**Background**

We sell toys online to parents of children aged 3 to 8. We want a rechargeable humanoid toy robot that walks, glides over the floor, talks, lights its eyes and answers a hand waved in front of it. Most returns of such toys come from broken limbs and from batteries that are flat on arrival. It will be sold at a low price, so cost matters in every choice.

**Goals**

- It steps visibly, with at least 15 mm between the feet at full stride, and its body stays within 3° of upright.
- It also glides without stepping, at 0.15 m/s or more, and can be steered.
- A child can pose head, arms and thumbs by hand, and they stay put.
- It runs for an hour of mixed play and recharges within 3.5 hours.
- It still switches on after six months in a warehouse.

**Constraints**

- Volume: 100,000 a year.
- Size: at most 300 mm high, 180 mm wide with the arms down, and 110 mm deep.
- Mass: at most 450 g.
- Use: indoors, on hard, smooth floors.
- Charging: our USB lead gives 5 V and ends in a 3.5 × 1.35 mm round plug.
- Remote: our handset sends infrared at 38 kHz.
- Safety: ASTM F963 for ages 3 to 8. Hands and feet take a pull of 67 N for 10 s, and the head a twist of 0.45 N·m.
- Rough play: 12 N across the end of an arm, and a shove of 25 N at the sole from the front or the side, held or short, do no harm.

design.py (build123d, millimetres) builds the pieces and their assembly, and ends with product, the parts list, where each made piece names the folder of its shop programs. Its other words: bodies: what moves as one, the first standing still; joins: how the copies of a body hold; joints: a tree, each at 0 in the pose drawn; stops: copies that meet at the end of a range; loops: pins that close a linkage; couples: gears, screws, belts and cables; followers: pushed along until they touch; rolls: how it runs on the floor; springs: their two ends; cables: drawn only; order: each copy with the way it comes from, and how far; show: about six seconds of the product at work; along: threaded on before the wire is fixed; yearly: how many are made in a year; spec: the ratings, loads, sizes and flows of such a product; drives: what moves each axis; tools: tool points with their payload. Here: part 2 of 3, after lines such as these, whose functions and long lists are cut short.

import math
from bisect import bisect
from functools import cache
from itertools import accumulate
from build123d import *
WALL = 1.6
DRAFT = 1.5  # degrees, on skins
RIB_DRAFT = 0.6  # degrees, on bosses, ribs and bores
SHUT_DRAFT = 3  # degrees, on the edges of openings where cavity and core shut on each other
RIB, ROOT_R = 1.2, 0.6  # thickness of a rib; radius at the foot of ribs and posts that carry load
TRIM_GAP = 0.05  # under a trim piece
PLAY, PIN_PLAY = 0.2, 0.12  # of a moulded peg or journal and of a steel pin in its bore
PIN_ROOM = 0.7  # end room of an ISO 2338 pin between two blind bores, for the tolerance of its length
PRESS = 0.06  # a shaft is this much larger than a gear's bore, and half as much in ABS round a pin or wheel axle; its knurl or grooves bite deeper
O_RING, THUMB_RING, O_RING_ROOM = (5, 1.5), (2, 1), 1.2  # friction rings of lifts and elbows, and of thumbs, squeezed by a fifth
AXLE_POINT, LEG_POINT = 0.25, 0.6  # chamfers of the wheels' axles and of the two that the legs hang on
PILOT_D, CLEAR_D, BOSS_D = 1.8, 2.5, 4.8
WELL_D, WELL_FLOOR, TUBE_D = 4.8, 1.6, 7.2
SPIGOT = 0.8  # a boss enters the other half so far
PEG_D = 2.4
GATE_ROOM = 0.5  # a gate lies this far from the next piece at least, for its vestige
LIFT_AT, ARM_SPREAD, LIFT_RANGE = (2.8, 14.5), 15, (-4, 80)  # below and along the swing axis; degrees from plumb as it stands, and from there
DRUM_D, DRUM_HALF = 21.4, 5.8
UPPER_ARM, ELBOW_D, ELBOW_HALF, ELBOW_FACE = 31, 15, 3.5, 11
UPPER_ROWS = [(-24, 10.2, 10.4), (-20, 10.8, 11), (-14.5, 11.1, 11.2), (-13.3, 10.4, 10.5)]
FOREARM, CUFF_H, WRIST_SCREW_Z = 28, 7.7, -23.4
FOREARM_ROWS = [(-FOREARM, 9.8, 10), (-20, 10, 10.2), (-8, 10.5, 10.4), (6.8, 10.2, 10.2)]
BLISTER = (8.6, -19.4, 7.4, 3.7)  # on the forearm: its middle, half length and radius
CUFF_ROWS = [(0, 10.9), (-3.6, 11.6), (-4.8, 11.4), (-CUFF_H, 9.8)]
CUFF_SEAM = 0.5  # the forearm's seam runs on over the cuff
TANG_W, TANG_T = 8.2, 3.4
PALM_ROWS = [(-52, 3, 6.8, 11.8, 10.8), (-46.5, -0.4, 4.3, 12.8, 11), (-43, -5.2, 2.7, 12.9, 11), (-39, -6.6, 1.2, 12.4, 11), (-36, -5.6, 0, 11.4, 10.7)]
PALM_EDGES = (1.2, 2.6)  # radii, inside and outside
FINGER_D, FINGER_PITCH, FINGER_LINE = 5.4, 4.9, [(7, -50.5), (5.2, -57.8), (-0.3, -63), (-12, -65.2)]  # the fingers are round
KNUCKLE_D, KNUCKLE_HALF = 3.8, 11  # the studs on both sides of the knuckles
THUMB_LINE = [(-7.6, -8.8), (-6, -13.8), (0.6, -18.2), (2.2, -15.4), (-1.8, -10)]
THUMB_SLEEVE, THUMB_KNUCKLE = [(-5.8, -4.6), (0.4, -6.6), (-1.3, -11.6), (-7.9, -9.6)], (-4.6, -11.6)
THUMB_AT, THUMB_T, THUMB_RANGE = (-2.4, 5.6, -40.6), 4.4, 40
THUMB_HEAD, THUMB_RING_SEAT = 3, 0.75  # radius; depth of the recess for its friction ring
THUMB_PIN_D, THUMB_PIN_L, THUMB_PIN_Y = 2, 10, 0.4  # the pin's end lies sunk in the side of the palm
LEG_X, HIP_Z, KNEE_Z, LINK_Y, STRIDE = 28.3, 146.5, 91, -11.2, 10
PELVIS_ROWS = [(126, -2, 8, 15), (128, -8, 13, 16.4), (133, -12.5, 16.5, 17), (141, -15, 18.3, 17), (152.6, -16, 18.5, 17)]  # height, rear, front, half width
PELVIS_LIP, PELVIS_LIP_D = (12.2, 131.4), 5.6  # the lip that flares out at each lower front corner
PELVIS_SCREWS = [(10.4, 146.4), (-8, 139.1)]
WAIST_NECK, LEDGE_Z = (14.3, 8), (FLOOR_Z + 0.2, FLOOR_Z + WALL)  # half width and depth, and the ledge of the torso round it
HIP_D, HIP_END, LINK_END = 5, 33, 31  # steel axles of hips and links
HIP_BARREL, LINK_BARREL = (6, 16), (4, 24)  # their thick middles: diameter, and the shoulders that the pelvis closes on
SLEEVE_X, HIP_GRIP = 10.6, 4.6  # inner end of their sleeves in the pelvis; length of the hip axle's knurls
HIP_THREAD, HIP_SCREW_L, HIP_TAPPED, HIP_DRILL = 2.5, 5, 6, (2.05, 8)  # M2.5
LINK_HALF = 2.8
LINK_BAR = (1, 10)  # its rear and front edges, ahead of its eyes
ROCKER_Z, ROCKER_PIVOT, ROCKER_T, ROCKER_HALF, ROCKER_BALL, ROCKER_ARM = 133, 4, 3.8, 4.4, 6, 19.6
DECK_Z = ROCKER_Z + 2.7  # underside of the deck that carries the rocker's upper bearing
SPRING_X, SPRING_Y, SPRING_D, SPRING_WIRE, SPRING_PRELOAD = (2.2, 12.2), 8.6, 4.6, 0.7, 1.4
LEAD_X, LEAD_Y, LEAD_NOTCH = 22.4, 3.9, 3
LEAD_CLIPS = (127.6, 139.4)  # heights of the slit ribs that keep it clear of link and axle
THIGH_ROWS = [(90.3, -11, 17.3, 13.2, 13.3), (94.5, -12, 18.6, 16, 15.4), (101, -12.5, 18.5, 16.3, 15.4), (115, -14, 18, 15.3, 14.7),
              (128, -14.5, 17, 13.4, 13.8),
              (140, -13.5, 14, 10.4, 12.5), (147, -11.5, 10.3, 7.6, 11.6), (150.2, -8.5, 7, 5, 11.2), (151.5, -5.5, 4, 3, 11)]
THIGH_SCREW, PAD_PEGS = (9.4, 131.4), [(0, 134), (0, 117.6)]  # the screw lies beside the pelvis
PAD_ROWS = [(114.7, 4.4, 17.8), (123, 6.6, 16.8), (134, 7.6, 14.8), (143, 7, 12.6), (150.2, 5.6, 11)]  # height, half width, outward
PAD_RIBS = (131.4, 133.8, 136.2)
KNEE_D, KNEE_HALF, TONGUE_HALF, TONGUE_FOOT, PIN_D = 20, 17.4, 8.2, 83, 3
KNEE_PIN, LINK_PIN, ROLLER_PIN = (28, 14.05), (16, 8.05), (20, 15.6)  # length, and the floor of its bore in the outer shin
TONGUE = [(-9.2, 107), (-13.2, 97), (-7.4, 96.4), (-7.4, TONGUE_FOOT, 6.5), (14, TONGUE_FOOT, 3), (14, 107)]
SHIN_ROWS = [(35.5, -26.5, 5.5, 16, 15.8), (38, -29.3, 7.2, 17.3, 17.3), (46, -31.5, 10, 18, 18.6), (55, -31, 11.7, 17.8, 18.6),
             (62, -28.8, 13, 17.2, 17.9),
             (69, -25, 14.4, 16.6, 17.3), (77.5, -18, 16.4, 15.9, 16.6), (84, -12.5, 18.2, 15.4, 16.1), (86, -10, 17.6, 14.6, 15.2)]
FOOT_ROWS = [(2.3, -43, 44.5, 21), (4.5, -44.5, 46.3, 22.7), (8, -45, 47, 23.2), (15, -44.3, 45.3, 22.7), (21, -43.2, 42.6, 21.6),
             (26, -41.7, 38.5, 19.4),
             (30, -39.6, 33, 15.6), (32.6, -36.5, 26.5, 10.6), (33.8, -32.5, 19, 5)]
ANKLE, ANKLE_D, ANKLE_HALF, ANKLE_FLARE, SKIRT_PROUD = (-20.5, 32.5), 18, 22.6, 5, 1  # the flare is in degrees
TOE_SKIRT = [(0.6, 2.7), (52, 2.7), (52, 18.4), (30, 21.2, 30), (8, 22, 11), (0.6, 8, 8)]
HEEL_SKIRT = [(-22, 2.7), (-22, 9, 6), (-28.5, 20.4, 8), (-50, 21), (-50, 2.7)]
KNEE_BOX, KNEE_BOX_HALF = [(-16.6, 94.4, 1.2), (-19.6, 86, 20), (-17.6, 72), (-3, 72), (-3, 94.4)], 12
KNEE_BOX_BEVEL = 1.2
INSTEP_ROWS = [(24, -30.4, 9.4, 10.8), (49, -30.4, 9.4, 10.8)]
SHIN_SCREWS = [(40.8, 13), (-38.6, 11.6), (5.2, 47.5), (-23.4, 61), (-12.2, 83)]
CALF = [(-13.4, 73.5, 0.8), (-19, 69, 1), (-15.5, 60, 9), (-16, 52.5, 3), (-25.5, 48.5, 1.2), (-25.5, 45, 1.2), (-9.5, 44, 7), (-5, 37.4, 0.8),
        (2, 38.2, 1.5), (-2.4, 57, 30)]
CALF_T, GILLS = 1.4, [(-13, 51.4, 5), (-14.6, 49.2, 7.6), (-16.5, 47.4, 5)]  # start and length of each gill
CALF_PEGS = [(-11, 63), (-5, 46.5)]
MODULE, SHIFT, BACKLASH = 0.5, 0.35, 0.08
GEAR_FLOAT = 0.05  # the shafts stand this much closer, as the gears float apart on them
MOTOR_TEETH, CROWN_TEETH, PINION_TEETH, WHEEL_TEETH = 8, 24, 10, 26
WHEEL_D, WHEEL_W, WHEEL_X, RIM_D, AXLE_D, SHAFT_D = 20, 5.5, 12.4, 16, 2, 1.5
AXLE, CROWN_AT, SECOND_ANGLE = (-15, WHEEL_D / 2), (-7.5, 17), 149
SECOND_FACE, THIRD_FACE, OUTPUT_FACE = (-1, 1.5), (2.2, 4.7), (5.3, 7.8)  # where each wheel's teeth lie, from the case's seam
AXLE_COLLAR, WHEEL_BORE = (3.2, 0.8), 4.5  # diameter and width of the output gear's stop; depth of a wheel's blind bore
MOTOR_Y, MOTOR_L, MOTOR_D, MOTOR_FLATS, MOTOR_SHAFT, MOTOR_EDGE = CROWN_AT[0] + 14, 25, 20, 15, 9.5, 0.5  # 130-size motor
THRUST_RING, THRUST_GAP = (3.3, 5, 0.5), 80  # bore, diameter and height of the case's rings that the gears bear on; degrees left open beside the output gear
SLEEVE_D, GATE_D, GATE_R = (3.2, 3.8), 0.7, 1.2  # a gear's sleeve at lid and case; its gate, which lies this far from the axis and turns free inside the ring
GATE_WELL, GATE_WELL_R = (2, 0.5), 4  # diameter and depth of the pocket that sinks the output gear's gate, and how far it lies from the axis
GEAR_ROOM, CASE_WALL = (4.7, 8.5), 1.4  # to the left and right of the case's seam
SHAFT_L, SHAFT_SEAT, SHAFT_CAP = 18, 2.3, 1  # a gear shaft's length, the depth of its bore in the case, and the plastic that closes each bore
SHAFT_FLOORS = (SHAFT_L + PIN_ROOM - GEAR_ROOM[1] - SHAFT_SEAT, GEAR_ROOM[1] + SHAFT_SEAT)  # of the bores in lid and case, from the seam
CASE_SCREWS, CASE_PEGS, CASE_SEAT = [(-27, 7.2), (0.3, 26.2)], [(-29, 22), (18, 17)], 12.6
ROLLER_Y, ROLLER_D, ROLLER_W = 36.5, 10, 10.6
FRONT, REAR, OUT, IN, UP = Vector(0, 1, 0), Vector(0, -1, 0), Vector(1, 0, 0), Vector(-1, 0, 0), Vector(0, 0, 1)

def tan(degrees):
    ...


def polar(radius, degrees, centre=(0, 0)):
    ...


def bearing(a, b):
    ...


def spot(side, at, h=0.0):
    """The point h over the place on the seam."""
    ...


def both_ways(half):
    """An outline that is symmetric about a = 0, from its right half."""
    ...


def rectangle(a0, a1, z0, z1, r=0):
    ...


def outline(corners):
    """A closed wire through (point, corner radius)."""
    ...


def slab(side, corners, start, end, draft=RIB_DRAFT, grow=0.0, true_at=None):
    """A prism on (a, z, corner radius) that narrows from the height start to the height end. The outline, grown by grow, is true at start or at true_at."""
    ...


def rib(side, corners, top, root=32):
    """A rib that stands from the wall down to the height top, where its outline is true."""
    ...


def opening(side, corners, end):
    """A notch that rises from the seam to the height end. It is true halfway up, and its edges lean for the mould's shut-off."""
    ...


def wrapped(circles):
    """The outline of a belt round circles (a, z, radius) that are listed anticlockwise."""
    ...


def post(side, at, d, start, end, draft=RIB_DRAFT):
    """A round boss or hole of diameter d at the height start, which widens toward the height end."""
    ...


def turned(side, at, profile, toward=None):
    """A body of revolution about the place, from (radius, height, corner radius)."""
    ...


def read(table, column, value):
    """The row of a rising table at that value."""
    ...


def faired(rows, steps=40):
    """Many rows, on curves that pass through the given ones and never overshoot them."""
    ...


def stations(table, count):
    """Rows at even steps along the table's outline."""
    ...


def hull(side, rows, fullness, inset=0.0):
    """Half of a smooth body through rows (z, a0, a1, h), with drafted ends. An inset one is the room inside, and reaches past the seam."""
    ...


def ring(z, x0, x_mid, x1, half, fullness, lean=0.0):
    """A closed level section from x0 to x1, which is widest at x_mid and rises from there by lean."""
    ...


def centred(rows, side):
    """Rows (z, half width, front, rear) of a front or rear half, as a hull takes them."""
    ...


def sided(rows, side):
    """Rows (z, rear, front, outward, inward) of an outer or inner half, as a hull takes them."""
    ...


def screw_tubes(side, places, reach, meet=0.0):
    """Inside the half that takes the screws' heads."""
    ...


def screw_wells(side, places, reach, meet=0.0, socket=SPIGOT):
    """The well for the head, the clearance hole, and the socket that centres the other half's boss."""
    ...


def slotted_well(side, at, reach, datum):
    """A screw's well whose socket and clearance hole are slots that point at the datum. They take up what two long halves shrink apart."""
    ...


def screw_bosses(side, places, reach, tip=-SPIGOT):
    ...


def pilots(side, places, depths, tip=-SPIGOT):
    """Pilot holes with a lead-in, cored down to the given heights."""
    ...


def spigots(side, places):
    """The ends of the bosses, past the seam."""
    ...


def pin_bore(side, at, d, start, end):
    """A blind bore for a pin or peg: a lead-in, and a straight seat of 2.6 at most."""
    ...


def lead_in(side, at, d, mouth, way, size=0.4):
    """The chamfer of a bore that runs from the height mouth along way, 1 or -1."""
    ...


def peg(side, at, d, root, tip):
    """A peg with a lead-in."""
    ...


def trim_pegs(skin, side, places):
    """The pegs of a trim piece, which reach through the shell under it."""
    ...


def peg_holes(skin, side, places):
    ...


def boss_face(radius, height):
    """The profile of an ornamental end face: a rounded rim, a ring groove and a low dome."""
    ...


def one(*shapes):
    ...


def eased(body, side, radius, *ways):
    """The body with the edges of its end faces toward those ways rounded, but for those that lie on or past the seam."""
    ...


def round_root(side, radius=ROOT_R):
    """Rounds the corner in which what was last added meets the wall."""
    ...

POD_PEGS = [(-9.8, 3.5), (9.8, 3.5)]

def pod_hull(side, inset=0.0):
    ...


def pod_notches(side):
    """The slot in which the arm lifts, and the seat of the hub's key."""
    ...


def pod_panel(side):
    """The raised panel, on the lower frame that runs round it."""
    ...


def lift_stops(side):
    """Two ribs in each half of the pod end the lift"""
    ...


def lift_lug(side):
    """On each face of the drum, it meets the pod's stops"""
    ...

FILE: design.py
@cache
def make_right_pod_front():
    with BuildPart() as part:
        add(pod_hull(FRONT))
        add(pod_panel(FRONT))
        with BuildPart(mode=Mode.SUBTRACT):
            add(pod_hull(FRONT, WALL))
            add(screw_tubes(FRONT, [LIFT_AT], 20, DRUM_HALF + O_RING_ROOM), mode=Mode.SUBTRACT)
            add([post(FRONT, at, 4.6, 0, 20) for at in POD_PEGS], mode=Mode.SUBTRACT)
            add(lift_stops(FRONT), mode=Mode.SUBTRACT)
        add(pod_notches(FRONT), mode=Mode.SUBTRACT)
        add(screw_bosses(FRONT, [LIFT_AT], DRUM_HALF + 1.5, -DRUM_HALF - SPIGOT))  # the pin of the lift
        add(pilots(FRONT, [LIFT_AT], [12], -DRUM_HALF - SPIGOT), mode=Mode.SUBTRACT)
        add([pin_bore(FRONT, at, PEG_D + PLAY, 0, 2.9) for at in POD_PEGS], mode=Mode.SUBTRACT)
    return part.part


@cache
def make_right_pod_rear():
    with BuildPart() as part:
        add(pod_hull(REAR))
        add(pod_panel(REAR))
        with BuildPart(mode=Mode.SUBTRACT):
            add(pod_hull(REAR, WALL))
            add([post(REAR, at, 3.8, 0, 20) for at in POD_PEGS], mode=Mode.SUBTRACT)
            add(lift_stops(REAR), mode=Mode.SUBTRACT)
        add(pod_notches(REAR), mode=Mode.SUBTRACT)
        add(screw_tubes(REAR, [LIFT_AT], 14.2, DRUM_HALF))
        add([peg(REAR, at, PEG_D, 0, -2.5) for at in POD_PEGS])
        add(screw_wells(REAR, [LIFT_AT], 20, DRUM_HALF), mode=Mode.SUBTRACT)
    return part.part


def make_left_pod_front():
    return mirror(make_right_pod_front(), Plane.YZ)


def make_left_pod_rear():
    return mirror(make_right_pod_rear(), Plane.YZ)


def across_elbow(side, radius, x0, x1):
    return Solid.make_cylinder(radius, x1 - x0, Plane((x0, 0, -UPPER_ARM), x_dir=-side, z_dir=OUT))


def disc_arches(side, inset=0.0):
    """Room under the biceps for the forearm's discs. Inside, the floor over them is flat."""
    r, spans = ELBOW_D / 2 + 0.35, ((-13, 0.3 - ELBOW_HALF), (ELBOW_HALF - 0.3, 13))
    if inset:
        return [slab(side, rectangle(-13, 13, -UPPER_ARM, r + inset - 0.3 - UPPER_ARM), 13, -1, true_at=0)]
    return [across_elbow(side, r, *span) & slab(side, rectangle(-20, 20, UPPER_ROWS[0][0] - 0.15, 0), -1, 9, SHUT_DRAFT, true_at=0) for span in spans]


@cache
def upper_arm_form(side, inset=0.0):
    """Drum, neck, biceps and the tongue of the elbow. The corners of the room inside are rounded by half the wall."""
    base, r = -0.3 if inset else 0, DRUM_D / 2 - inset
    drum = turned(side, (0, 0), [(0, base), (r, base), (r - 0.15, DRUM_HALF - inset, WALL / 2), (0, DRUM_HALF - inset)])
    neck = slab(side, rectangle(-5, 5, -17.5, -5), base, DRUM_HALF - 0.3 - inset, DRAFT, -inset)
    biceps = hull(side, centred(UPPER_ROWS, REAR), 3.2, inset).cut(*disc_arches(side, inset))
    if inset == WALL:
        neck, biceps = eased(neck, side, WALL / 2, side), eased(biceps, side, WALL / 2, UP, -UP)
    cheeks = slab(side, rectangle(-ELBOW_HALF, ELBOW_HALF, -42, -17), base, 9, 0.8, -1.5 * inset)  # half as thick again as the wall
    root = slab(side, rectangle(-5, 5, -UPPER_ARM, -19.5), -1, 5 - inset)
    return one(drum, neck, biceps, cheeks & one(across_elbow(side, ELBOW_D / 2 - 0.2 - inset, -4, 4), root))


ARM_PEGS = [(0, 6.7), (0, -18.6)]


def lift_bore(side):
    """It runs on the pod's pin, which tapers."""
    return post(side, (0, 0), BOSS_D + 2 * tan(RIB_DRAFT) * (DRUM_HALF + SPIGOT + side.Y * (DRUM_HALF - WALL / 2)) + PLAY, 2, 8, 0)


def elbow_bore(side):
    return across_elbow(side, (BOSS_D + 2 * tan(RIB_DRAFT) * (SPIGOT + 2 * ELBOW_HALF) + 0.75 * PLAY) / 2, -5, 5)


def make_upper_arm_front():
    with BuildPart() as part:
        add(upper_arm_form(FRONT))
        with BuildPart(mode=Mode.SUBTRACT):
            add(upper_arm_form(FRONT, WALL))
            add(screw_bosses(FRONT, ARM_PEGS, 14, 0), mode=Mode.SUBTRACT)
        add([pin_bore(FRONT, at, PEG_D + PLAY, 0, 2.9) for at in ARM_PEGS], mode=Mode.SUBTRACT)
        add(lift_lug(FRONT))
        add([lift_bore(FRONT), elbow_bore(FRONT)], mode=Mode.SUBTRACT)
        add(slab(FRONT, both_ways([(0.8, -19.6, 0.6), (2.6, -12)]), 13, 10.4, 8), mode=Mode.SUBTRACT)  # dimple
    return part.part


def make_upper_arm_rear():
    with BuildPart() as part:
        add(upper_arm_form(REAR))
        with BuildPart(mode=Mode.SUBTRACT):
            add(upper_arm_form(REAR, WALL))
            add([post(REAR, at, 3.6, 0, 14) for at in ARM_PEGS], mode=Mode.SUBTRACT)
        add([peg(REAR, at, PEG_D, 0, -2.6) for at in ARM_PEGS])
        add(lift_lug(REAR))
        add([lift_bore(REAR), elbow_bore(REAR)], mode=Mode.SUBTRACT)
    return part.part


CHEEK = ELBOW_HALF + 0.2
CROOK = 45  # slope of the forearm's top, which ends the elbow's bend


@cache
def forearm_form(side, inset=0.0):
    r = ELBOW_D / 2
    crook = slab(side, [(0, 0), (16, -16 * tan(CROOK)), (16, 12), (0, 12)], 14, -2, RIB_DRAFT, inset, 0)
    body = hull(side, [(z, -depth, depth, half) for z, depth, half in FOREARM_ROWS], 2.6, inset) - crook
    if inset:
        return one(body, post(side, (0, 0), ELBOW_D - 2 * inset - 0.3, ELBOW_FACE - inset - 0.6, -0.3))
    disc = turned(side, (0, 0), [(0, 0), (r + 0.1, 0),
                                 *(boss_face(r - 0.1, ELBOW_FACE) if side == OUT else [(r - 0.1, ELBOW_FACE, 1.2), (0, ELBOW_FACE)])])
    if side == IN:
        return one(body, disc)
    x, z, half, radius = BLISTER
    low, high = (x, 0, z - half), (x, 0, z + half)
    blister = Solid.revolve(Face(Wire([Edge.make_three_point_arc(low, (x - radius, 0, z), high), Edge.make_line(high, low)])), 360, Axis(low, UP))
    return one(body, disc, blister)


def forearm_notches(side):
    """The fork for the elbow's tongue, and the slot for the hand's tang."""
    return [post(side, (0, 0), ELBOW_D + 0.5, CHEEK, -1, SHUT_DRAFT), opening(side, rectangle(-5.6, 12, 0, 12), CHEEK),
            slab(side, rectangle(-TANG_W / 2, TANG_W / 2, -32, -25), -1, (TANG_T + PLAY) / 2, grow=PLAY / 2)]


WRIST_SCREW = (0, WRIST_SCREW_Z)


@cache
def make_right_forearm_outer():
    with BuildPart() as part:
        add(forearm_form(OUT))
        add(forearm_form(OUT, WALL), mode=Mode.SUBTRACT)
        add(forearm_notches(OUT), mode=Mode.SUBTRACT)
        add([*screw_tubes(OUT, [(0, 0)], 9.6, ELBOW_HALF + O_RING_ROOM), post(OUT, WRIST_SCREW, 6.4, TANG_T / 2, 9.2)])
        add([*screw_bosses(OUT, [(0, 0)], ELBOW_HALF + 1.5, -ELBOW_HALF - SPIGOT),
             *screw_bosses(OUT, [WRIST_SCREW], TANG_T / 2, -TANG_T / 2 - SPIGOT)])
        add([*pilots(OUT, [(0, 0)], [8], -ELBOW_HALF - SPIGOT), *pilots(OUT, [WRIST_SCREW], [9], -TANG_T / 2 - SPIGOT)], mode=Mode.SUBTRACT)
    return part.part


@cache
def make_right_forearm_inner():
    with BuildPart() as part:
        add(forearm_form(IN))
        add(forearm_form(IN, WALL), mode=Mode.SUBTRACT)
        add(forearm_notches(IN), mode=Mode.SUBTRACT)
        add([*screw_tubes(IN, [(0, 0)], 9.6, ELBOW_HALF), *screw_tubes(IN, [WRIST_SCREW], 9.1, TANG_T / 2)])
        add([*screw_wells(IN, [(0, 0)], 14, ELBOW_HALF), *screw_wells(IN, [WRIST_SCREW], 14, TANG_T / 2)], mode=Mode.SUBTRACT)
    return part.part


def make_left_forearm_outer():
    return mirror(make_right_forearm_outer(), Plane.YZ)


def make_left_forearm_inner():
    return mirror(make_right_forearm_inner(), Plane.YZ)


def make_cuff():
    """A cup between forearm and hand, keyed by the hand's tang."""
    with BuildPart() as part:
        add(Solid.make_loft([ring(z, -half, 0, half, half, 2.6) for z, half in CUFF_ROWS], ruled=True))
        add(Solid.make_loft([ring(z, -half, 0, half, half, 2.6) for z, half in ((1, 9.3), (-4.4, 9.1), (WALL - CUFF_H, 8.3))], ruled=True),
            mode=Mode.SUBTRACT)
        Box(TANG_T + PLAY, TANG_W + PLAY, 3 * CUFF_H, mode=Mode.SUBTRACT)
        for end in (1, -1):
            add(Solid.make_loft([Wire.make_polygon([(0, end * (half - CUFF_SEAM / 2), z), (CUFF_SEAM, end * (half + CUFF_SEAM / 2), z),
                                                    (-CUFF_SEAM, end * (half + CUFF_SEAM / 2), z)]) for z, half in CUFF_ROWS], ruled=True),
                mode=Mode.SUBTRACT)
    return part.part


def finger(y, short):
    """Two joints of a curled finger, with its knuckle and its round tip."""
    root, middle, knuckle, tip = (Vector(x, y, z) for x, z in FINGER_LINE)
    tip, r = tip + (knuckle - tip).normalized() * short, FINGER_D / 2
    path = Edge.make_three_point_arc(root, middle, knuckle)
    first = Solid.sweep(Face(Wire.make_circle(r, Plane(root, x_dir=FRONT, z_dir=path % 0))), path)
    length = (tip - knuckle).length
    last = turned(UP, (0, 0), [(0, 0), (r, 0), (r - 0.3, length + r - 0.3, r - 0.7), (0, length + r - 0.3)],
                  FRONT).moved(Plane(knuckle, x_dir=FRONT, z_dir=tip - knuckle).location)
    # Across the back of the finger the knuckle hardly stands out, or the hand would lock in its mould
    return [first, Solid.make_sphere(r + 0.1, Plane(knuckle, x_dir=(-1, 0, 1), z_dir=(1, 0, 1))), last]


def finger_parting():
    """The middle line of the fingers, from the palm to the shortest tip."""
    root, middle, knuckle, tip = (Vector(p) for p in FINGER_LINE)
    arc = Edge.make_three_point_arc(root, middle, knuckle)
    return [(p.X, p.Y) for p in (*(arc @ (k / 6) for k in range(2, 7)), tip + (knuckle - tip).normalized() * 0.6)]


PALM_ROOF, THUMB_PIVOT = THUMB_AT[2] + THUMB_HEAD, (THUMB_AT[0], THUMB_AT[2])


def palm_pockets():
    """The palm is cored out from its inner side. The thumb goes into the front pocket, past a flared mouth, until it meets the roof and a rib:
    there its bore lies in line with the pin's hole."""
    x, y, _ = THUMB_AT
    half = (THUMB_T + PRESS) / 2
    spans = (y - half, y + half), (-4.4, -0.8), (-y - half, -5.8)
    thumbs, *others = (slab(OUT, rectangle(*span, -48.6, PALM_ROOF + 0.03), -9, 9.8, true_at=x) for span in spans)
    seat = rib(OUT, rectangle(y - RIB / 2, y + RIB / 2, -50, PALM_ROOF + 1), x + THUMB_HEAD + 0.03, 11)
    mouth = slab(UP, [(x - 2.4, y - half + 0.1), (x - 2.4, y + half - 0.1), (-9, y + half + 1), (-9, y - half - 1)], -48, PALM_ROOF, 0)
    return [thumbs - seat, mouth, *others]


def thumb_pin_hole(reach=14):
    """Blind, so that the pin stops with its grooves in the front cheek."""
    r, mouth = (THUMB_PIN_D - PRESS / 2) / 2, THUMB_PIN_Y + THUMB_PIN_L
    return turned(FRONT, THUMB_PIVOT, [(0, THUMB_PIN_Y), (r, THUMB_PIN_Y), (r, mouth - 0.3), (r + 0.3, mouth), (r + 0.35, reach), (0, reach)])


def knuckle_stud(side):
    r = KNUCKLE_D / 2
    return turned(side, FINGER_LINE[2], [(0, 8), (r, 8), (r - 0.1, KNUCKLE_HALF, 1.2), (0, KNUCKLE_HALF)])


def palm_section(z, x0, x_mid, x1, half, lean):
    """The inner and the outer half of a level section with flat sides. Each rises by lean from the widest line."""
    halves = []
    for x, r in zip((x0, x1), PALM_EDGES):
        y, height = half - abs(x - x_mid) * tan(DRAFT), z + lean * abs(x - x_mid)
        closed = outline([(Vector(x_mid, -half, z), 0), (Vector(x, -y, height), r), (Vector(x, y, height), r), (Vector(x_mid, half, z), 0)])
        halves.append([e for e in closed.edges() if abs(e.center().X - x_mid) > 1e-6])
    return halves


def palm():
    """Both its ends have a ridge on the widest line, for draft."""
    sections = [palm_section(*row, tan(1) * (1 - k / 5)) for k, row in enumerate(stations(faired(PALM_ROWS), 11))]
    skins = Shell.make_loft([Wire(inner + outer) for inner, outer in sections]).faces()
    caps = [Face(Wire([*edges, Edge.make_line(edges[0] @ 0, edges[-1] @ 1)])) for edges in sections[0] + sections[-1]]
    return Solid(Shell([*skins, *caps])).fix()


@cache
def make_right_hand():
    top = PALM_ROWS[-1][0]
    with BuildPart() as part:
        add(palm())
        for k, short in zip((1.5, 0.5, -0.5, -1.5), (0.3, 0, 0.3, 0.9)):
            add(one(*finger(k * FINGER_PITCH, short)))
        add([knuckle_stud(side) for side in (FRONT, REAR)])
        # The tang, whose eye sits on the forearm's boss
        with BuildSketch(Plane.YZ):
            with Locations((0, (WRIST_SCREW_Z + top - 1) / 2)):
                Rectangle(TANG_W, WRIST_SCREW_Z - top + 1)
            with Locations(WRIST_SCREW):
                Circle(TANG_W / 2)
                Circle((BOSS_D + PLAY) / 2, mode=Mode.SUBTRACT)
        extrude(amount=TANG_T / 2, both=True)
        add(palm_pockets(), mode=Mode.SUBTRACT)
        add(thumb_pin_hole(), mode=Mode.SUBTRACT)
    return part.part


def make_left_hand():
    return mirror(make_right_hand(), Plane.YZ)


def make_thumb():
    """Its origin is its pivot, and x points to the back of the hand. Closed, its flank lies on the palm's rib; open, its heel meets the roof."""
    r, half = THUMB_HEAD, THUMB_T / 2
    ridge = polar(r / math.cos(math.radians(THUMB_RANGE / 2)), 90 + THUMB_RANGE / 2)
    heel = polar(r, 180 + THUMB_RANGE, polar(r, 90 + THUMB_RANGE))
    with BuildPart() as part:
        corners = [((r, r), r - 0.05), (ridge, r - 0.05), (heel, 0.5), *((p, 1.3) for p in THUMB_LINE), ((r, -r), 0.8)]
        extrude(Face(outline([(Vector(p), radius) for p, radius in corners])), half, dir=UP, both=True)
        chamfer([e for f in faces().filter_by(Plane.XY) for e in f.edges()], 0.3)
        for way in (1, -1):  # the sleeve of its first joint, and its knuckle
            add(slab(UP, [(*p, 0.8) for p in THUMB_SLEEVE], 0, way * (half + 0.6), 3))
            add(turned(UP, THUMB_KNUCKLE, [(0, 0), (2.4, 0), (2.3, way * (half + 0.35), 0.5), (0, way * (half + 0.35))]))
        Cylinder((THUMB_PIN_D + PIN_PLAY) / 2, 2 * THUMB_T, mode=Mode.SUBTRACT)
        add(lead_in(UP, (0, 0), THUMB_PIN_D + PIN_PLAY, -half, 1, 0.3), mode=Mode.SUBTRACT)
        # The friction ring lies in this recess, which centres it and leaves it room to bulge, and goes in with the thumb
        add(post(UP, (0, 0), THUMB_RING[0] + 2.4 * THUMB_RING[1], half - THUMB_RING_SEAT, THUMB_T), mode=Mode.SUBTRACT)
    return part.part


# ---------------------------------------------------------------- pelvis and legs
HIP, KNEE, LINK_TOP, LINK_FOOT = (0, HIP_Z), (0, KNEE_Z), (LINK_Y, HIP_Z), (LINK_Y, KNEE_Z)
PELVIS_HALF = PELVIS_ROWS[-1][3]
ROCKER_SWING = math.degrees(math.asin((HIP_Z - ROCKER_Z) * math.sin(math.radians(STRIDE)) / ROCKER_ARM))
BALL_RUN = (ROCKER_ARM * (1 - math.cos(math.radians(ROCKER_SWING))), (HIP_Z - ROCKER_Z) * (1 / math.cos(math.radians(STRIDE)) - 1))  # of a ball in its thigh: inward, down
THIGH_FLAT = LEG_X - PELVIS_HALF - 0.6  # the thigh's inner face beside the pelvis


@cache
def pelvis_form(side, inset=0.0):
    """The pelvis with its neck. The torso's ledge lies between a land and a flange."""
    (half, depth), (under, over) = WAIST_NECK, LEDGE_Z
    neck = slab(side, rectangle(-depth, depth, 146, over + 2.4), -0.3 if inset else 0, half - inset, grow=-inset)
    land = slab(side, rectangle(-12, 12, under - 1.9, under - 0.14), 3, half + 1.4, true_at=half)
    flange = slab(side, rectangle(-depth + 0.5, depth - 0.5, over + 0.15, over + 2.1), half - 1, half + 2.6)
    lip = turned(side, PELVIS_LIP, [(0, 2), (PELVIS_LIP_D / 2, 2), (PELVIS_LIP_D / 2 - 0.25, PELVIS_HALF + 0.1, 1.4), (0, PELVIS_HALF + 0.1)])
    bowl = hull(side, PELVIS_ROWS, 5, inset)
    return one(eased(bowl, side, WALL / 2, UP) if inset == WALL else bowl, neck, *([] if inset else [land, flange, lip]))


def pelvis_notches(side):
    """Room for the apron flap and the belt's screw, the open top of the neck, and the rocker's bearings."""
    r, seat = (ROCKER_PIVOT + PLAY) / 2, PELVIS_ROWS[0][0] + WALL + 0.05
    flap = slab(FRONT, both_ways([(0, 136.4), (7.5, 136.8), (12.3, 141.8), (12.4, 156)]), 14, 24, 0)
    return [flap & slab(side, rectangle(14.6, 30, 130, 160), -1, 14, SHUT_DRAFT), opening(side, rectangle(-20, 20, 150.4, 160), 4.1),
            opening(side, rectangle(-5.4, 5.4, 153, 160), 11.4),
            turned(UP, (0, 0), [(0, 124), (r, 124), (r, seat), (r + 0.7, seat + 0.02), (r + 0.7, ROCKER_Z), (r, ROCKER_Z), (r, 139), (0, 139)], -side)]


def axle_bore(side, at, barrel, d, end):
    """It grips the axle's thick middle and stops its shoulder; beyond that the journal, of diameter d, runs free to the sleeve's end."""
    r, shoulder, free, grip = (barrel[0] - PRESS) / 2, barrel[1] + 0.03, (d + PIN_PLAY) / 2, 2.4
    mouth = r + (shoulder - grip - SLEEVE_X) * tan(RIB_DRAFT)
    return turned(side, at, [(0, -1), (mouth + 0.42, -1), (mouth + 0.3, SLEEVE_X), (mouth, SLEEVE_X + 0.3), (r, shoulder - grip), (r, shoulder),
                             (free, shoulder), (free, end + 1), (0, end + 1)])


def spring_cup(side):
    """The room in the cup that takes a spring's end as the pelvis closes: a funnel, and a seat that is cored to the wall."""
    r, seat = (SPRING_D + PLAY) / 2, SPRING_X[1] + 0.02
    return turned(side, (SPRING_Y, ROCKER_Z), [(0, seat - 3), (r + 0.3, seat - 3), (r + 0.3, seat - 2.5), (r + 0.02, seat - 1.8), (r, seat), (1.4, seat),
                                               (1.35, seat + 2.4), (0, seat + 2.4)])


def pelvis_half(side):
    """What both halves share: the sleeves of the two axles, the rocker's deck and slot, and the spring's cup."""
    slot, high, link_end = ROCKER_HALF + 0.02, ROCKER_T / 2 + PLAY, LEG_X - LINK_HALF - 0.1
    with BuildPart() as part:
        add(pelvis_form(side))
        add(post(side, HIP, HIP_D + 3, PELVIS_HALF + 0.5, 14))
        add(post(side, LINK_TOP, LINK_BARREL[0] + 2.2, link_end, SLEEVE_X, 1))
        round_root(side)
        with BuildPart(mode=Mode.SUBTRACT):
            add(pelvis_form(side, WALL))
            add(rib(side, rectangle(-20, 20, DECK_Z, DECK_Z + WALL), 0, 20), mode=Mode.SUBTRACT)  # from the rear wall to the front one
            round_root(side)
            add([post(side, at, barrel[0] + 3.4, SLEEVE_X, 20) for at, barrel in ((HIP, HIP_BARREL), (LINK_TOP, LINK_BARREL))], mode=Mode.SUBTRACT)
            add([post(side, at, BOSS_D + 0.6 if side == OUT else TUBE_D, 0, 20) for at in PELVIS_SCREWS], mode=Mode.SUBTRACT)
            add(post(side, (SPRING_Y, ROCKER_Z), SPRING_D + 2.6, SPRING_X[1] - 2.5, 20), mode=Mode.SUBTRACT)
        add(pelvis_notches(side), mode=Mode.SUBTRACT)
        add([slab(side, rectangle(-slot, slot, ROCKER_Z - high, ROCKER_Z + high), 13, 19, 0), spring_cup(side)], mode=Mode.SUBTRACT)
        add([axle_bore(side, HIP, HIP_BARREL, HIP_D, PELVIS_HALF + 0.5), axle_bore(side, LINK_TOP, LINK_BARREL, PIN_D, link_end)], mode=Mode.SUBTRACT)
    return part.part


def make_right_pelvis():
    with BuildPart() as part:
        add(pelvis_half(OUT))
        add(spigots(OUT, PELVIS_SCREWS))
        add(pilots(OUT, PELVIS_SCREWS, (14, 14)), mode=Mode.SUBTRACT)
    return part.part


def make_left_pelvis():
    with BuildPart() as part:
        add(pelvis_half(IN))
        add(screw_wells(IN, PELVIS_SCREWS, 20), mode=Mode.SUBTRACT)
    return part.part


def axle_profile(d, end, point, barrel, span):
    """(radius, z) of an axle that is pointed at both ends, and has the diameter barrel over that span."""
    r = d / 2
    return [(0, -end), (r - point, -end), (r, point - end), (r, span[0]), (barrel / 2, span[0]), (barrel / 2, span[1]), (r, span[1]),
            (r, end - point), (r - point, end), (0, end)]


HIP_PROFILE, LINK_PROFILE = (axle_profile(d, end, LEG_POINT, barrel, (-shoulder, shoulder))
                             for d, end, (barrel, shoulder) in ((HIP_D, HIP_END, HIP_BARREL), (PIN_D, LINK_END, LINK_BARREL)))


def make_hip_axle():
    """Both thighs turn on it. Its ends are alike: each is tapped, and knurled where the pelvis grips it"""
    with BuildPart() as part:
        with BuildSketch(Plane.XZ):
            Polygon(*HIP_PROFILE, align=None)
        revolve(axis=Axis.Z)
        with Locations(Plane.XY.offset(HIP_END), (-Plane.XY).offset(HIP_END)):
            CounterBoreHole(HIP_DRILL[0] / 2, HIP_THREAD / 2, HIP_TAPPED, HIP_DRILL[1])
    return part.part


def make_link_axle():
    """Both links hang on it. It is hardened, and keeps its full thickness up to them"""
    with BuildPart() as part:
        with BuildSketch(Plane.XZ):
            Polygon(*LINK_PROFILE, align=None)
        revolve(axis=Axis.Z)
    return part.part


def make_rocker():
    """Its ball ends ride in the thighs, so that one leg goes back as the other goes forward. Its arms taper by the angle of its swing, and so lie flat
    on the ends of their slots. The springs press on its tail from left and right"""
    r, guide, half = ROCKER_PIVOT / 2, SPRING_D / 2 - SPRING_WIRE - 0.15, ROCKER_T / 2
    root, deck, seat = ROCKER_HALF / math.cos(math.radians(ROCKER_SWING)), DECK_Z - ROCKER_Z, SPRING_X[0]
    tip = root - ROCKER_ARM * tan(ROCKER_SWING)
    with BuildPart() as part:
        with GridLocations(2 * ROCKER_ARM, 1, 2, 1):
            Sphere(ROCKER_BALL / 2)
        Box(4 * ROCKER_ARM, 2 * ROCKER_BALL, ROCKER_T, mode=Mode.INTERSECT)
        with BuildSketch():
            Polygon(*both_ways([(0, -root), (ROCKER_ARM, -tip), (ROCKER_ARM, tip), (0, root)]), align=None)
            Rectangle(2 * seat - 0.8, SPRING_Y, align=(Align.CENTER, Align.MIN))
        extrude(amount=half, both=True)
        add([turned(side, (SPRING_Y, 0), [(0, 0), (SPRING_D / 2, 0), (SPRING_D / 2, seat), (guide, seat), (guide - 0.1, seat + 3.5),
                                          (guide - 0.6, seat + 4.5), (0, seat + 4.5)]) for side in (OUT, IN)])
        add(turned(UP, (0, 0), [(0, -6.9), (r - 0.2, -6.9), (r, -6.7), (r, -5.25), (r + 0.55, -5.2), (r + 0.7, 0), (r + 0.65, deck - 0.25),
                                (r, deck - 0.2), (r, deck + 1.8), (r - 0.3, deck + 2.1), (0, deck + 2.1)], OUT))
        add(post(UP, (0, 0), 1.6, -4, deck + 3), mode=Mode.SUBTRACT)
    return part.part


def make_rocker_spring():
    with BuildPart() as part:
        with BuildSketch():
            Circle(SPRING_D / 2)
            Circle(SPRING_D / 2 - SPRING_WIRE, mode=Mode.SUBTRACT)
        extrude(amount=SPRING_X[1] - SPRING_X[0])
    return part.part

@cache
def thigh_hull(side, inset=0.0):
    return hull(side, sided(THIGH_ROWS, side), (3, 3.5), inset)


@cache
def thigh_form(side, inset=0.0):
    """The thigh, cut back round the knee discs and beside the pelvis, with the tongue of the knee."""
    cuts = [post(side, KNEE, KNEE_D + 0.9 + 2 * inset, -1, 20), slab(side, rectangle(-20, 0, 80, 99.9), 20, -1, grow=inset)]
    cuts += [post(side, HIP, 45 + 2 * inset, THIGH_FLAT - inset, 20, 8)] if side == IN else []
    tongue = slab(side, TONGUE, -0.3 if inset else 0, TONGUE_HALF - inset, grow=-inset)
    return one(thigh_hull(side, inset).cut(*cuts), tongue)


def thigh_notches(side):
    """Openings for the link and for the motor's lead at hip and knee. All lie on the seam, so that both are laid into an open half."""
    lead = opening(side, rectangle(LEAD_Y - LEAD_NOTCH / 2, LEAD_Y + LEAD_NOTCH / 2, 148, 156), LEG_X - LEAD_X + 1.2)
    return [slab(side, rectangle(-20, -5.6, 139.8, 156), -1, LINK_HALF + 1 if side == OUT else 14),
            opening(side, rectangle(-20, -4.4, 86, 101.6), LINK_HALF + 0.4), slab(side, rectangle(3, 9, 80, 87), -1, 2.4),
            *([lead] if side == IN else [])]


def knee_bore(side):
    return [pin_bore(side, KNEE, PIN_D + PIN_PLAY, 0.2, TONGUE_HALF + 0.1), lead_in(side, KNEE, PIN_D + PIN_PLAY, TONGUE_HALF, -1)]


def thigh_guides():
    """Ribs in the outer half: the link lies between two, which hold its upper eye in line for the axle, and the lead in a slit in two"""
    (low, high), (rear, front) = LEAD_CLIPS, (LINK_Y + edge for edge in LINK_BAR)
    ribs = [rib(OUT, rectangle(*span, z, z + RIB), 0.2, 20) for span, z in (((-20, rear - 0.25), low), ((front + 0.4, LEAD_Y + 2), low),
                                                                            ((LEAD_Y - 2, LEAD_Y + 2), high))]
    slit = slab(OUT, rectangle(LEAD_Y - 0.5, LEAD_Y + 0.5, low - 2, high + 3), -1, 2.6, 3, true_at=2.6)
    return [r - slit for r in ribs]


HIP_SEAT = HIP_END - LEG_X - 0.4  # floor of the recess for the hip's washer
THIGH_PEGS = [(11, 104), (7.8, 144.6)]


@cache
def make_right_thigh_outer():
    with BuildPart() as part:
        add(thigh_form(OUT))
        with BuildPart(mode=Mode.SUBTRACT):
            add(thigh_form(OUT, WALL))
            add(screw_bosses(OUT, [THIGH_SCREW], 20), mode=Mode.SUBTRACT)
            add([post(OUT, HIP, 8.6, HIP_SEAT - 3, 20), post(OUT, KNEE, 6.2, 0.2, 20), *(post(OUT, at, 3.6, 0, 20) for at in THIGH_PEGS)],
                mode=Mode.SUBTRACT)
            add(thigh_guides(), mode=Mode.SUBTRACT)
        add([peg(OUT, at, PEG_D, 0, -2.5) for at in THIGH_PEGS])
        add(thigh_notches(OUT), mode=Mode.SUBTRACT)
        add(spigots(OUT, [THIGH_SCREW]))
        add(pilots(OUT, [THIGH_SCREW], [9]), mode=Mode.SUBTRACT)
        add([pin_bore(OUT, HIP, HIP_D + PIN_PLAY, HIP_SEAT - 3, HIP_SEAT), post(OUT, HIP, 6.4, HIP_SEAT, 14), *knee_bore(OUT)], mode=Mode.SUBTRACT)
        add(peg_holes(thigh_hull(OUT), OUT, PAD_PEGS), mode=Mode.SUBTRACT)
    return part.part


@cache
def make_right_thigh_inner():
    with BuildPart() as part:
        add(thigh_form(IN))
        with BuildPart(mode=Mode.SUBTRACT):
            add(thigh_form(IN, WALL))
            add([*screw_tubes(IN, [THIGH_SCREW], 20), *screw_bosses(IN, THIGH_PEGS, 20, 0)], mode=Mode.SUBTRACT)
            add([post(IN, HIP, 8.2, THIGH_FLAT - 3, 20), post(IN, KNEE, 6.2, 0.2, 20), post(IN, (0, ROCKER_Z), 10.4, THIGH_FLAT - 3.4, 20)],
                mode=Mode.SUBTRACT)
        add(thigh_notches(IN), mode=Mode.SUBTRACT)
        add([*screw_wells(IN, [THIGH_SCREW], 20), *(pin_bore(IN, at, PEG_D + PLAY, 0, 2.9) for at in THIGH_PEGS)], mode=Mode.SUBTRACT)
        add([pin_bore(IN, HIP, HIP_D + PIN_PLAY, THIGH_FLAT, THIGH_FLAT - 3), *knee_bore(IN)], mode=Mode.SUBTRACT)
        # The socket for the rocker's ball, and its lead-in
        ball = (ROCKER_BALL + PIN_PLAY) / 2
        socket = rectangle(-ball, ball, ROCKER_Z - ROCKER_T / 2 - 0.8, ROCKER_Z + ROCKER_T / 2 + 0.6, 0.6)
        add([slab(IN, socket, 6, 14, 0), slab(IN, socket, THIGH_FLAT + 0.3, THIGH_FLAT - 0.6, 45, true_at=THIGH_FLAT - 0.5)], mode=Mode.SUBTRACT)
    return part.part


def make_left_thigh_outer():
    return mirror(make_right_thigh_outer(), Plane.YZ)


def make_left_thigh_inner():
    return mirror(make_right_thigh_inner(), Plane.YZ)


@cache
def make_right_thigh_pad():
    """A ribbed pad on the outside of the thigh, with a hole through which the hip's screw comes out."""
    sections = [Wire.make_polygon([spot(OUT, (a, z + (PAD_ROWS[0][0] + PAD_ROWS[-1][0] - 2 * z) * 0.0006 * (h - 10)), h)
                                   for a, h in both_ways([(half + 0.3, 0), (half, high - 1.4), (0.42 * half, high)])])
                for z, half, high in stations(faired(PAD_ROWS), 8)]
    with BuildPart() as part:
        add(Solid.make_loft(sections))
        add([slab(OUT, rectangle(-2.2, 2.2, z - 0.6, z + 0.6, 0.4), 13, read(PAD_ROWS, 0, z)[2] + 0.6) for z in PAD_RIBS])
        add([thigh_hull(OUT, -TRIM_GAP), slab(OUT, rectangle(-12, 12, 110, 156), -1, 5, 0)], mode=Mode.SUBTRACT)
        add(trim_pegs(thigh_hull(OUT), OUT, PAD_PEGS))
        add(post(OUT, HIP, 5.2, 4, 14), mode=Mode.SUBTRACT)
    return part.part


def make_left_thigh_pad():
    return mirror(make_right_thigh_pad(), Plane.YZ)


def make_leg_link():
    """With the thigh it forms a parallelogram. Its origin is its upper eye. Inside the thigh it is a deep I-beam, as it carries eight times
    a push at the foot"""
    foot, (rear, front), flange = KNEE_Z - HIP_Z, LINK_BAR, 2.7
    bar = [(-2.2, -3.1, 0), (rear, -4.8, 1.5), (rear, foot + 8, 8), (-2.7, foot + 2, 0), (2.8, foot - 2, 0), (front, foot + 10.5, 8), (front, -10, 8),
           (3.3, 2.3, 0)]
    web = [(rear + flange, -3.6, 0.5), (rear + flange, foot + 4.8, 0.5), (front - flange, foot + 11.2, 4), (front - flange, -10.6, 4)]
    with BuildPart() as part:
        with BuildSketch():
            add(Face(outline([(Vector(x, y), r) for x, y, r in bar])))
            Circle(4.1)
            with Locations((0, foot)):
                Circle(3.5)
            with Locations((0, 0), (0, foot)):
                Circle((PIN_D + PIN_PLAY) / 2, mode=Mode.SUBTRACT)
        extrude(amount=LINK_HALF, both=True)
        for way in (1, -1):
            add(slab(UP, web, way * LINK_HALF, way * 1.2, 2), mode=Mode.SUBTRACT)
            add([lead_in(UP, (0, y), PIN_D + PIN_PLAY, way * LINK_HALF, -way, 0.5) for y in (0, foot)], mode=Mode.SUBTRACT)
    return part.part


@cache
def shin_hull(side, inset=0.0):
    return hull(side, sided(SHIN_ROWS, side), (2.7, 3.6), inset)


@cache
def foot_hull(side, inset=0.0):
    return hull(side, FOOT_ROWS, (5, 3.6), inset)


FORK = TONGUE_HALF + 0.3


@cache
def shin_form(side, inset=0.0):
    """Foot, ankle, shin, the box behind the knee and the knee's disc."""
    base = -0.3 if inset else 0
    column = hull(side, INSTEP_ROWS, 4, inset)
    edge = KNEE_BOX_HALF - KNEE_BOX_BEVEL - 0.6 * inset
    box = slab(side, KNEE_BOX, base, KNEE_BOX_HALF - inset, DRAFT, -inset)
    if inset:
        rounds = [post(side, ANKLE, ANKLE_D - 2 * inset - 0.2, ANKLE_HALF - inset - 0.7, base, ANKLE_FLARE),
                  post(side, KNEE, KNEE_D - 2 * inset - 0.2, KNEE_HALF - inset - 0.7, base, 0.8)]
    else:
        rounds = [turned(side, at, [(0, 0), (d / 2 + lean, 0), *boss_face(d / 2 - 0.1, h)])
                  for at, d, h, lean in ((ANKLE, ANKLE_D, ANKLE_HALF, ANKLE_HALF * tan(ANKLE_FLARE) - 0.2), (KNEE, KNEE_D, KNEE_HALF, 0.1))]
        box -= slab(side, rectangle(-24, -14, 70, 98), edge, edge + 3, 0) - slab(side, [*KNEE_BOX[:3], (-3, 60), (-3, 104)], edge - 0.5, edge + 2, 45, true_at=edge)
    return one(foot_hull(side, inset), column, shin_hull(side, inset), box, *rounds)


def skirts(side):
    """The raised bumpers round toe and heel."""
    return [foot_hull(side, -SKIRT_PROUD) & slab(side, corners, 0, 26, DRAFT) for corners in (TOE_SKIRT, HEEL_SKIRT)]


ROLLER = (ROLLER_Y, ROLLER_D / 2)


def shin_notches(side):
    """The fork for thigh and link, and the openings in the sole."""
    roller = [opening(side, rectangle(ROLLER_Y - 5.6, ROLLER_Y + 5.6, 0, 6), ROLLER_W + 0.4)] if side == OUT else []
    return [opening(side, rectangle(-8.3, 15.5, 80, 110), FORK), post(side, KNEE, KNEE_D + 0.4, FORK, -1, SHUT_DRAFT),
            opening(side, rectangle(-15.6, -7, 88, 100), LINK_HALF + 0.4),
            opening(side, rectangle(AXLE[0] - 9.5, AXLE[0] + 9.5, 0, 6), WHEEL_X + WHEEL_W + 0.7), *roller]


def shin_half(side):
    """What both halves share: the seats for gearbox, roller and pins."""
    roller_seat = ROLLER_W + 0.4 if side == OUT else 0
    pin = PIN_D - PRESS / 2 if side == OUT else PIN_D + PIN_PLAY / 2  # both pins are pressed to the floor of their bores in the outer half
    knee, link, roller = (floor if side == OUT else length + PIN_ROOM - floor for length, floor in (KNEE_PIN, LINK_PIN, ROLLER_PIN))
    with BuildPart() as part:
        add(shin_form(side))
        add(skirts(side))
        with BuildPart(mode=Mode.SUBTRACT):
            add(shin_form(side, WALL))
            add(screw_bosses(side, SHIN_SCREWS, 26) if side == OUT else screw_tubes(side, SHIN_SCREWS, 26), mode=Mode.SUBTRACT)
            add([*(post(side, at, 5.2, CASE_SEAT, 26) for at in CASE_PEGS), post(side, ROLLER, 4.4, roller_seat, 26)], mode=Mode.SUBTRACT)
        add(shin_notches(side), mode=Mode.SUBTRACT)
        add([post(side, KNEE, 6, FORK, KNEE_HALF - 1.5), post(side, LINK_FOOT, 5.6, LINK_HALF + 0.2, 11.2)])
        add(rib(side, rectangle(LINK_Y - 1.2, LINK_Y + 0.4, SHIN_SCREWS[-1][1] + 2, KNEE_Z - 2), LINK_HALF + 0.6, 11))  # braces the link's boss
        add([pin_bore(side, KNEE, pin, FORK, knee), pin_bore(side, LINK_FOOT, pin, LINK_HALF + 0.2, link),
             pin_bore(side, ROLLER, AXLE_D + PIN_PLAY, roller_seat, roller),
             *(pin_bore(side, at, 2.8 + PLAY, CASE_SEAT, CASE_SEAT + 2.8) for at in CASE_PEGS)], mode=Mode.SUBTRACT)
    return part.part


@cache
def make_right_shin_outer():
    with BuildPart() as part:
        add(shin_half(OUT))
        add(spigots(OUT, SHIN_SCREWS))
        add(pilots(OUT, SHIN_SCREWS, (12, 14, 10, 11, 9)), mode=Mode.SUBTRACT)
        add(peg_holes(shin_hull(OUT), OUT, CALF_PEGS), mode=Mode.SUBTRACT)
    return part.part


@cache
def make_right_shin_inner():
    with BuildPart() as part:
        add(shin_half(IN))
        # The knee pin sets the halves to each other; the sockets of the four screws far from it are slots
        add(screw_wells(IN, SHIN_SCREWS[-1:], 26), mode=Mode.SUBTRACT)
        for at in SHIN_SCREWS[:-1]:
            add(slotted_well(IN, at, 26, KNEE), mode=Mode.SUBTRACT)
        add(post(IN, (0, KNEE_Z - 7.3), 3.4, KNEE_HALF - 0.9, 20), mode=Mode.SUBTRACT)  # dimple in the knee disc
    return part.part


def make_left_shin_outer():
    return mirror(make_right_shin_outer(), Plane.YZ)


def make_left_shin_inner():
    return mirror(make_right_shin_inner(), Plane.YZ)


@cache
def make_right_calf_panel():
    """A pointed panel with three gills on the outside of the calf."""
    gills = [slab(OUT, [(y, z), (y + length, z - 0.45 * length), (y + length, z - 0.45 * length + 0.9), (y, z + 0.9)], 22, 14, 0)
             for y, z, length in GILLS]
    with BuildPart() as part:
        add(shin_hull(OUT, -CALF_T) & slab(OUT, CALF, 8, 24, 1, true_at=16))
        add([gill - shin_hull(OUT, 0.35 - CALF_T) for gill in gills], mode=Mode.SUBTRACT)
        add(shin_hull(OUT, -TRIM_GAP), mode=Mode.SUBTRACT)
        add(trim_pegs(shin_hull(OUT), OUT, CALF_PEGS))
    return part.part


def make_left_calf_panel():
    return mirror(make_right_calf_panel(), Plane.YZ)


# ---------------------------------------------------------------- foot drive, the same in both feet
def centres(z1, z2):
    return MODULE * (z1 + z2) / 2 - GEAR_FLOAT


STAGE = centres(PINION_TEETH, WHEEL_TEETH)
SECOND_AT = polar(STAGE, SECOND_ANGLE, CROWN_AT)
THIRD_AT = polar(STAGE, bearing(AXLE, SECOND_AT) + math.degrees(math.acos(math.dist(AXLE, SECOND_AT) / 2 / STAGE)), AXLE)
SHAFTS = [CROWN_AT, SECOND_AT, THIRD_AT]
GEAR_ENDS = (0.1 - GEAR_ROOM[0], GEAR_ROOM[1] - THRUST_RING[2] - 0.1)
GATE, OUTPUT_GATE = (GATE_R, 0, GEAR_ENDS[1]), (GATE_WELL_R, 0, OUTPUT_FACE[0] + GATE_WELL[1])
PRESSURE = math.radians(20)


def involute(angle):
    return math.tan(angle) - angle


def half_tooth(teeth, shift, radius):
    """Half the angle that a tooth fills at that radius."""
    pitch = MODULE * teeth / 2
    width = MODULE * (math.pi / 2 + 2 * shift * math.tan(PRESSURE)) - BACKLASH / 2
    return width / 2 / pitch + involute(PRESSURE) - involute(math.acos(min(pitch * math.cos(PRESSURE) / radius, 1)))


def teeth_face(teeth, shift):
    """An involute gear with a tooth on +x."""
    pitch = MODULE * teeth / 2
    root, tip = pitch + MODULE * (shift - 1.25), pitch + MODULE * (shift + (0.85 if teeth == MOTOR_TEETH else 0.92))
    start = max(pitch * math.cos(PRESSURE), root + 0.08)
    edges = []
    for k in range(teeth):
        at = lambda r, way, k=k: Vector(*polar(r, 360 * k / teeth + way * math.degrees(half_tooth(teeth, shift, r))))
        flank = lambda way: [at(start + (tip - start) * t, way) for t in (0, 0.45, 1)]
        edges += [Edge.make_line(at(root, -1), at(start, -1)), Edge.make_three_point_arc(*flank(-1)), Edge.make_line(at(tip, -1), at(tip, 1)),
                  Edge.make_three_point_arc(*flank(1)[::-1]), Edge.make_line(at(start, 1), at(root, 1)),
                  Edge.make_line(at(root, 1), at(root, -1, k + 1))]
    return Face(Wire(edges))


def gear(sets, bore, draft=0):
    """Rows of teeth (count, shift, from, to) on a sleeve that spans the case."""
    with BuildPart() as part:
        add([post(UP, (0, 0), d, end, sets[0][2] + 0.2) for d, end in zip(SLEEVE_D, GEAR_ENDS)])
        for teeth, shift, start, end in sets:
            extrude(teeth_face(teeth, shift).moved(Pos(0, 0, start)), end - start, dir=UP, taper=draft)
        Cylinder(bore / 2, 30, mode=Mode.SUBTRACT)
    return part.part


PINION_L, PINION_CAP = 4.8, 0.9


def make_motor_pinion():
    """It is pressed on until the shaft meets the floor of its bore."""
    r, floor = (AXLE_D - PRESS) / 2, PINION_L - PINION_CAP
    with BuildPart() as part:
        extrude(teeth_face(MOTOR_TEETH, SHIFT), PINION_L, dir=UP)
        add([post(UP, (0, 0), 2 * r, floor, -1, 0), lead_in(UP, (0, 0), 2 * r, 0, 1, 0.2)], mode=Mode.SUBTRACT)
    return part.part


CROWN_FACE, CROWN_ROOT, CROWN_TIP = (5.8, 6.7), 2.8, 1.75  # radii; depths under the motor's axis


def crown_section(radius):
    """A crown tooth is the rack that the motor's pinion rolls on at that radius."""
    rolling = radius * MOTOR_TEETH / CROWN_TEETH
    slope = math.tan(math.acos(MODULE * MOTOR_TEETH / 2 * math.cos(PRESSURE) / rolling))
    half = math.pi * radius / CROWN_TEETH - rolling * half_tooth(MOTOR_TEETH, SHIFT, rolling) - BACKLASH / 2
    return Wire.make_polygon([(radius, way * min(half + (depth - rolling) * slope, 0.66), -depth)
                              for way, depth in ((1, CROWN_ROOT + 0.05), (1, CROWN_TIP), (-1, CROWN_TIP), (-1, CROWN_ROOT + 0.05))])


def make_crown_gear():
    tooth = Solid.make_loft([crown_section(r) for r in CROWN_FACE], ruled=True)
    with BuildPart() as part:
        add(gear([(PINION_TEETH, SHIFT, -1.4, 1.6)], SHAFT_D + PIN_PLAY, RIB_DRAFT))
        add(post(UP, (0, 0), 6.3, -1.3, -CROWN_ROOT - 0.4, 2) - post(UP, (0, 0), 2.4, 0, -5, 0))
        with BuildSketch(Plane.XY.offset(-CROWN_ROOT)):
            Circle(CROWN_FACE[1] + 0.06)
            Circle(1.2, mode=Mode.SUBTRACT)
        extrude(amount=-1.4)
        with PolarLocations(0, CROWN_TEETH, 180 / CROWN_TEETH):
            add(tooth)
    return part.part


def make_second_gear():
    with BuildPart() as part:
        add(gear([(WHEEL_TEETH, -SHIFT, *SECOND_FACE), (PINION_TEETH, SHIFT, SECOND_FACE[1], THIRD_FACE[1] + 0.3)], SHAFT_D + PIN_PLAY))
    return part.part


def make_third_gear():
    with BuildPart() as part:
        add(gear([(WHEEL_TEETH, -SHIFT, *THIRD_FACE), (PINION_TEETH, SHIFT, THIRD_FACE[1], GEAR_ENDS[1])], SHAFT_D + PIN_PLAY))
    return part.part


OUTPUT_HUB = GEAR_ROOM[1] - 0.2


def make_output_gear():
    """It is pressed on until it meets the axle's collar."""
    start, end = OUTPUT_FACE
    with BuildPart() as part:
        extrude(teeth_face(WHEEL_TEETH, -SHIFT).moved(Pos(0, 0, start)), end - start, dir=UP)
        add(post(UP, (0, 0), 4.6, OUTPUT_HUB, end))
        Cylinder((AXLE_D - PRESS) / 2, 30, mode=Mode.SUBTRACT)
        add(lead_in(UP, (0, 0), AXLE_D - PRESS, start, 1, 0.25), mode=Mode.SUBTRACT)
        add(post(UP, OUTPUT_GATE[:2], GATE_WELL[0], OUTPUT_GATE[2], start - 1, 5), mode=Mode.SUBTRACT)
    return part.part


AXLE_END = WHEEL_X + WHEEL_BORE
AXLE_PROFILE = axle_profile(AXLE_D, AXLE_END, AXLE_POINT, AXLE_COLLAR[0], (OUTPUT_FACE[0] - AXLE_COLLAR[1], OUTPUT_FACE[0]))


def make_axle():
    with BuildPart() as part:
        with BuildSketch(Plane.XZ):
            Polygon(*AXLE_PROFILE, align=None)
        revolve(axis=Axis.Z)
    return part.part


def make_wheel():
    """It is pressed on until the axle meets the floor of its bore, which sets its play beside the gearbox."""
    r, bore = RIM_D / 2, AXLE_D / 2 - PRESS / 4
    with BuildPart() as part:
        with BuildSketch(Plane.XZ):
            Polygon((1.3, 0), (2.4, 0), (2.5, 2), (r - 1.4, 2), (r - 1.3, 0), (r + 0.8, 0), (r + 0.8, 1), (r, 1), (r - 0.05, WHEEL_W - 0.3),
                    (r - 0.3, WHEEL_W), (r - 1.3, WHEEL_W), (r - 1.4, 3.5), (2.5, 3.5), (2.4, WHEEL_W),
                    (0, WHEEL_W), (0, WHEEL_BORE), (bore, WHEEL_BORE), (bore, 0.3), align=None)
        revolve(axis=Axis.Z)
    return part.part


def make_tyre():
    with BuildPart() as part:
        with BuildSketch():
            Circle(WHEEL_D / 2)
            Circle(0.975 * RIM_D / 2, mode=Mode.SUBTRACT)
        extrude(amount=WHEEL_W - 1)
        chamfer(edges().filter_by(GeomType.CIRCLE).sort_by(SortBy.RADIUS)[-2:], 0.5)
    return part.part


def make_toe_roller():
    """Only its hub rubs at the ends. The rim, which takes the gate, stands back"""
    r, bore = ROLLER_D / 2, (AXLE_D + PLAY) / 2
    half = [(bore, 0), (2.2, 0), (2.3, ROLLER_W / 2 - 0.8), (r - 1.5, ROLLER_W / 2 - 0.8), (r - 1.4, GATE_ROOM), (r - 0.3, GATE_ROOM),
            (r - 0.1, GATE_ROOM + 0.7)]
    with BuildPart() as part:
        with BuildSketch(Plane.XZ):
            Polygon(*half, (r, ROLLER_W / 2), *((a, ROLLER_W - z) for a, z in half[::-1]), align=None)
        revolve(axis=Axis.Z)
    return part.part


MOTOR_Z = CROWN_AT[1]


def along_motor(side, radius, y0, y1):
    return Solid.make_cylinder(radius, y1 - y0, Plane((0, y0, MOTOR_Z), x_dir=-side, z_dir=FRONT))


@cache
def case_form(side, inset=0.0):
    """The room for the gears and the cradle for the motor. Their corners are rounded by half the wall inside, and by one wall more outside."""
    wall, base = CASE_WALL - inset, -0.3 if inset else 0
    front = MOTOR_Y - 4.6 + 1.5 * wall  # outside, the gears' housing runs on into the cradle
    gears = wrapped([(*AXLE, 7.3), (front, MOTOR_Z - 3.5, 2.5), (front, MOTOR_Z + 3.5, 2.5), (*SECOND_AT, 7.3), (*THIRD_AT, 7.3)])
    flats = slab(side, rectangle(MOTOR_Y, MOTOR_Y + MOTOR_L, MOTOR_Z - MOTOR_FLATS / 2, MOTOR_Z + MOTOR_FLATS / 2), base, 13, grow=wall + 0.14)
    return [eased(slab(side, gears, base, GEAR_ROOM[side == OUT] + wall, grow=wall), side, CASE_WALL / 2 + wall, side),
            eased(flats & along_motor(side, MOTOR_D / 2 + 0.08 + wall, 0, 40), side, CASE_WALL / 2 + wall, FRONT, REAR)]


def case_notches(side):
    """The seats of the motor's two bosses, and the way for its wires."""
    end = MOTOR_Y + MOTOR_L
    return [along_motor(side, 3.03, MOTOR_Y - 3, MOTOR_Y + 1), along_motor(side, 5.03, end - 1, end + 3),
            opening(side, rectangle(end - 6, end - 1.5, MOTOR_Z + 6, MOTOR_Z + 11), 4)]


def case_half(side):
    room, floor = GEAR_ROOM[side == OUT], SHAFT_FLOORS[side == OUT]
    face = room + CASE_WALL
    with BuildPart() as part:
        housing, cradle = case_form(side)
        add(housing)
        add(cradle)
        if side == IN:  # the lid's shallow housing meets the cradle square; the case's runs onto its round
            round_root(side, CASE_WALL / 2)
        add([post(side, at, BOSS_D, face + 0.2, 0) for at in CASE_SCREWS])
        add([post(side, at, 4, floor + SHAFT_CAP, room) for at in SHAFTS])
        add([post(side, AXLE, 4.6, WHEEL_X - 0.2, room), *(post(side, at, 4.1, CASE_SEAT, 0) for at in CASE_PEGS),
             *(peg(side, at, 2.8, CASE_SEAT, CASE_SEAT + 2.5) for at in CASE_PEGS)])
        add(case_form(side, CASE_WALL), mode=Mode.SUBTRACT)
        add(case_notches(side), mode=Mode.SUBTRACT)
        add([post(side, AXLE, AXLE_D + PIN_PLAY, 0, 14, 0), *(pin_bore(side, at, SHAFT_D + PIN_PLAY / 2, room, floor) for at in SHAFTS)],
            mode=Mode.SUBTRACT)
    return part.part


def thrust_rings():
    """The gears bear on these with the rims of their sleeves, so that each gate's vestige turns in the free room inside."""
    (bore, d, high), room, way = THRUST_RING, GEAR_ROOM[1], bearing(THIRD_AT, AXLE)
    gap = slab(OUT, [THIRD_AT, *(polar(d, way + k * THRUST_GAP / 2, THIRD_AT) for k in (-1, 1))], room - 1, room + 1, 0)
    return [post(OUT, at, d, room - high, room, 0).cut(post(OUT, at, bore, room - 1, room + 1, 0), gap) for at in SHAFTS]


def make_gearbox_case():
    with BuildPart() as part:
        add(case_half(OUT))
        add(thrust_rings())
        add(peg(OUT, CASE_PEGS[0], 2, 0, -2))
        add(pilots(OUT, CASE_SCREWS, (8, 8), 0), mode=Mode.SUBTRACT)
    return part.part
